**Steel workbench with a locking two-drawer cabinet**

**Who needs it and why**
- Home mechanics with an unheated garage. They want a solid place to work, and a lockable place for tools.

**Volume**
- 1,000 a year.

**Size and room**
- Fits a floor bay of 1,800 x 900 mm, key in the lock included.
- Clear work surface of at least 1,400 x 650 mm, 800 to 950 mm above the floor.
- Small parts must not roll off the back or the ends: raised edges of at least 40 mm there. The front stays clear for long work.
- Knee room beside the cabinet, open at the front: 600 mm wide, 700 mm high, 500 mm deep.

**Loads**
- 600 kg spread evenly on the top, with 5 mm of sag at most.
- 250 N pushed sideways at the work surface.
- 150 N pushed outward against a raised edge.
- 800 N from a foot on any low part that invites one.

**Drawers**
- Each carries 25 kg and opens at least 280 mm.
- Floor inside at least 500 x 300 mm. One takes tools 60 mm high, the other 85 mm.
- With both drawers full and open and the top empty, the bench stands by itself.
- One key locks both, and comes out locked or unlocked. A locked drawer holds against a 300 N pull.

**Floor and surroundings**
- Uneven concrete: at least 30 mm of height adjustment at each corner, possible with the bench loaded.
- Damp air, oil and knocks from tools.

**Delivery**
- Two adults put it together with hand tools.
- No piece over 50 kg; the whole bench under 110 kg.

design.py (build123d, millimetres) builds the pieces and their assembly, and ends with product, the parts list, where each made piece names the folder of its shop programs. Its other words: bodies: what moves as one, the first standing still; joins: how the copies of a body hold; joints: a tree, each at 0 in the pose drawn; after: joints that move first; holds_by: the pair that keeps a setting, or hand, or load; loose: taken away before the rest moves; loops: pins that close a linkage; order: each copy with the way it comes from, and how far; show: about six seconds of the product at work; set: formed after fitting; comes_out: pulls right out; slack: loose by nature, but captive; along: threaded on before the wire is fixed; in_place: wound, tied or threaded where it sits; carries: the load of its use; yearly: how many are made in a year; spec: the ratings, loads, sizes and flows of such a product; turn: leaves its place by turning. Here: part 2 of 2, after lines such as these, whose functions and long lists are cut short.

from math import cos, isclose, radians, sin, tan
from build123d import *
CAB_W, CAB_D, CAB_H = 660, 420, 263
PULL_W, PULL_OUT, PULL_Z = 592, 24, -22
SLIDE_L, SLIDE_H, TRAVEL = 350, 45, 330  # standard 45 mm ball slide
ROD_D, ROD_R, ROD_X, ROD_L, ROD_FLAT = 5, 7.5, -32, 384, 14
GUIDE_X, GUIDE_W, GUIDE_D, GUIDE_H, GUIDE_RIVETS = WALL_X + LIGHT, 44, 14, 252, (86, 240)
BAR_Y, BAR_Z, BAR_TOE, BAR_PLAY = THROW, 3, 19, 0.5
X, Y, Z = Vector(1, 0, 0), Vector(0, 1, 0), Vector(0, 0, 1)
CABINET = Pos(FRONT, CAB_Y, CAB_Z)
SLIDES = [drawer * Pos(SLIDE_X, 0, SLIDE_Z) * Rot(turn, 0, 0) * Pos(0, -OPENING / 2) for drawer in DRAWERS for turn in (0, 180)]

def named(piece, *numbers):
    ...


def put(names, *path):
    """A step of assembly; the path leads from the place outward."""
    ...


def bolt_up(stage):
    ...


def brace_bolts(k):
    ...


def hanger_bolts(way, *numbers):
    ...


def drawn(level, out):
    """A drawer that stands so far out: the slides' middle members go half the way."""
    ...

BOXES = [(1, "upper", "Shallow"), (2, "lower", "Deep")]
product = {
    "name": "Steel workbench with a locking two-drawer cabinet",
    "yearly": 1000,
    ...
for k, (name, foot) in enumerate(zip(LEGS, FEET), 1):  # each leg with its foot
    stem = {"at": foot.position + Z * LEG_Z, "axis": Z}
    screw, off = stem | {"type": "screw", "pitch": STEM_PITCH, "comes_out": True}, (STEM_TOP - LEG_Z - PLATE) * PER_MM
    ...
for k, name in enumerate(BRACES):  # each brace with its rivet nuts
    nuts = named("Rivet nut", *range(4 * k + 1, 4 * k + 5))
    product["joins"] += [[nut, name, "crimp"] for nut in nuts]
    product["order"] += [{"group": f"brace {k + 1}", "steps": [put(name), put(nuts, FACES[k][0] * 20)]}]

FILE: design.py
for k, level, size in BOXES:  # each drawer with its slides
    pair = (2 * k - 1, 2 * k)
    box, front, ends, caps = f"{size} tray-1", f"{size} front-1", named(f"{size} tray end", 1, 2), named("End cap", *pair)
    left, right, drawer = drawn(level, 0)
    slide = {"type": "slide", "at": SLIDES[2 * k - 2].position, "axis": X, "range": [0, TRAVEL / 2]}
    product["bodies"] |= {left: [f"Middle slide-{pair[0]}"], right: [f"Middle slide-{pair[1]}"],
                          drawer: [box, *ends, front, f"Striker-{k}", f"Pull trim-{k}", *caps, *named("Inner slide", *pair),
                                   *named("Rivet", *range(4 * k + 5, 4 * k + 9))]}
    product["joins"] += [[piece, box, "weld"] for piece in (*ends, front, f"Striker-{k}")] + [[front, ends[0], "weld"]]
    product["joins"] += [[cap, front, "snap"] for cap in caps]  # the trim is shut in between them
    product["joints"] += [
        slide | {"name": left, "on": "frame", "moves": left, "holds_by": [f"Outer slide-{pair[0]}", f"Middle slide-{pair[0]}"]},
        slide | {"name": right, "on": "frame", "moves": right, "at": SLIDES[2 * k - 1].position, "after": {left: TRAVEL / 2},
                 "holds_by": [f"Outer slide-{pair[1]}", f"Middle slide-{pair[1]}"]},
        slide | {"name": drawer, "on": left, "moves": drawer, "after": {left: TRAVEL / 2, right: TRAVEL / 2},
                 "holds_by": [f"Middle slide-{pair[0]}", f"Inner slide-{pair[0]}"]}]
    product["order"] += [
        {"group": level, "steps": [put(box), put(ends[0], X * 30), put(ends[1], X * -30), put(front, X * 30), put(f"Striker-{k}", X * -10),
                                   put(f"Pull trim-{k}", Y * (PULL_W + 10)), put(caps[0], Y * -30), put(caps[1], Y * 30),
                                   put(f"Inner slide-{pair[0]}", Y * -20), put(named("Rivet", 4 * k + 5, 4 * k + 6), Y * -20),
                                   put(f"Inner slide-{pair[1]}", Y * 20), put(named("Rivet", 4 * k + 7, 4 * k + 8), Y * 20)]}]

product["order"] += [  # each weldment is powder coated after its last weld, before anything else goes on
    {"group": "rod", "steps": [put("Lock rod-1"), put("Rod bracket-1", X * ROD_L)]},
    {"group": "guide", "steps": [put("Lock guide-1"), put("Lock bar-1", X * -40)]},
    {"group": "floor", "steps": [put("Cabinet floor-1"), put("Sill-1", X * 30)]},
    {"group": "roof", "steps": [put("Cabinet roof-1"), put("Lock rail-1", X * 30)]},
    {"group": "cabinet", "steps": [
        put("Cabinet shell-1"), put("@floor", Z * -50),
        put(named("Weld nut", 1, 2) + named("Slide support", 1, 2), Y * 40), put(named("Weld nut", 3, 4) + named("Slide support", 3, 4), Y * -40),
        put("@roof", Z * 50),
        put("@guide", Z * 35, X * CAB_D) | {"turn": {"at": (CABINET * Pos(GUIDE_X + 1.5 * GUIDE_D, 0, BAR_Z)).position, "axis": Y, "angle": 50}},
        put(named("Guide rivet", 1, 2, 3, 4), X * -10),
        put("@rod", X * 15, Z * -33, X * CAB_D), put(named("Rivet", 17, 18), Z * 10),
        put(["Lock body-1", "Lock plug-1"], X * 60), put("Lock clip-1", Y * 35, X * -20, Z * -40, X * 40),
        put(named("Outer slide", 1, 3) + named("Middle slide", 1, 3), Y * 20), put(named("Rivet", 1, 2, 5, 6), Y * 20),
        put(named("Outer slide", 2, 4) + named("Middle slide", 2, 4), Y * -20), put(named("Rivet", 3, 4, 7, 8), Y * -20),
        put("@lower", X * CAB_D), put("@upper", X * CAB_D)]},
    {"group": "end stiffener", "steps": [put("Stiffener-1"), put(named("Weld nut", 5, 6), Y * 5, Z * 50)]},
    {"group": "middle stiffener", "steps": [put("Stiffener-3"), put(named("Weld nut", 7, 8), Y * 5, Z * 50)]},
    {"group": "rear frame", "steps": [put("@brace 3"), put("@leg 3", X * -100), put("@leg 4", X * -100), brace_bolts(2)]},
    put("Top-1"), put("@end stiffener", Z * -70), put("@middle stiffener", Z * -70), put(named("Stiffener", 2, 4, 5), Z * -70),
    put("End lip-1", Y * -10), put("End lip-2", Y * 10), put("Back lip-1", X * -10), *bolt_up("lips"),
    put("@leg 1", X * 100), put("@leg 2", X * 100), put("@brace 1", X * -100), put("@brace 2", X * -100), put("@rear frame", X * -100),
    put("Wall bracket-1", Y * -30), put("Wall bracket-2", Y * 30),
    *bolt_up("corners"), brace_bolts(0), brace_bolts(1),
    put(["Hanger-1", "Joggled hanger-1"], Z * -70), *hanger_bolts(-Y, 5, 6, 7, 8),
    put("@cabinet", X * (CAB_D + 10)), *hanger_bolts(-Y, 1, 2), *hanger_bolts(Y, 3, 4),
    *[put([f"Key blade-{k}", f"Key head-{k}"], X * 40) for k in (1, 2)], put("Key ring-1") | {"in_place": "threaded"},
]
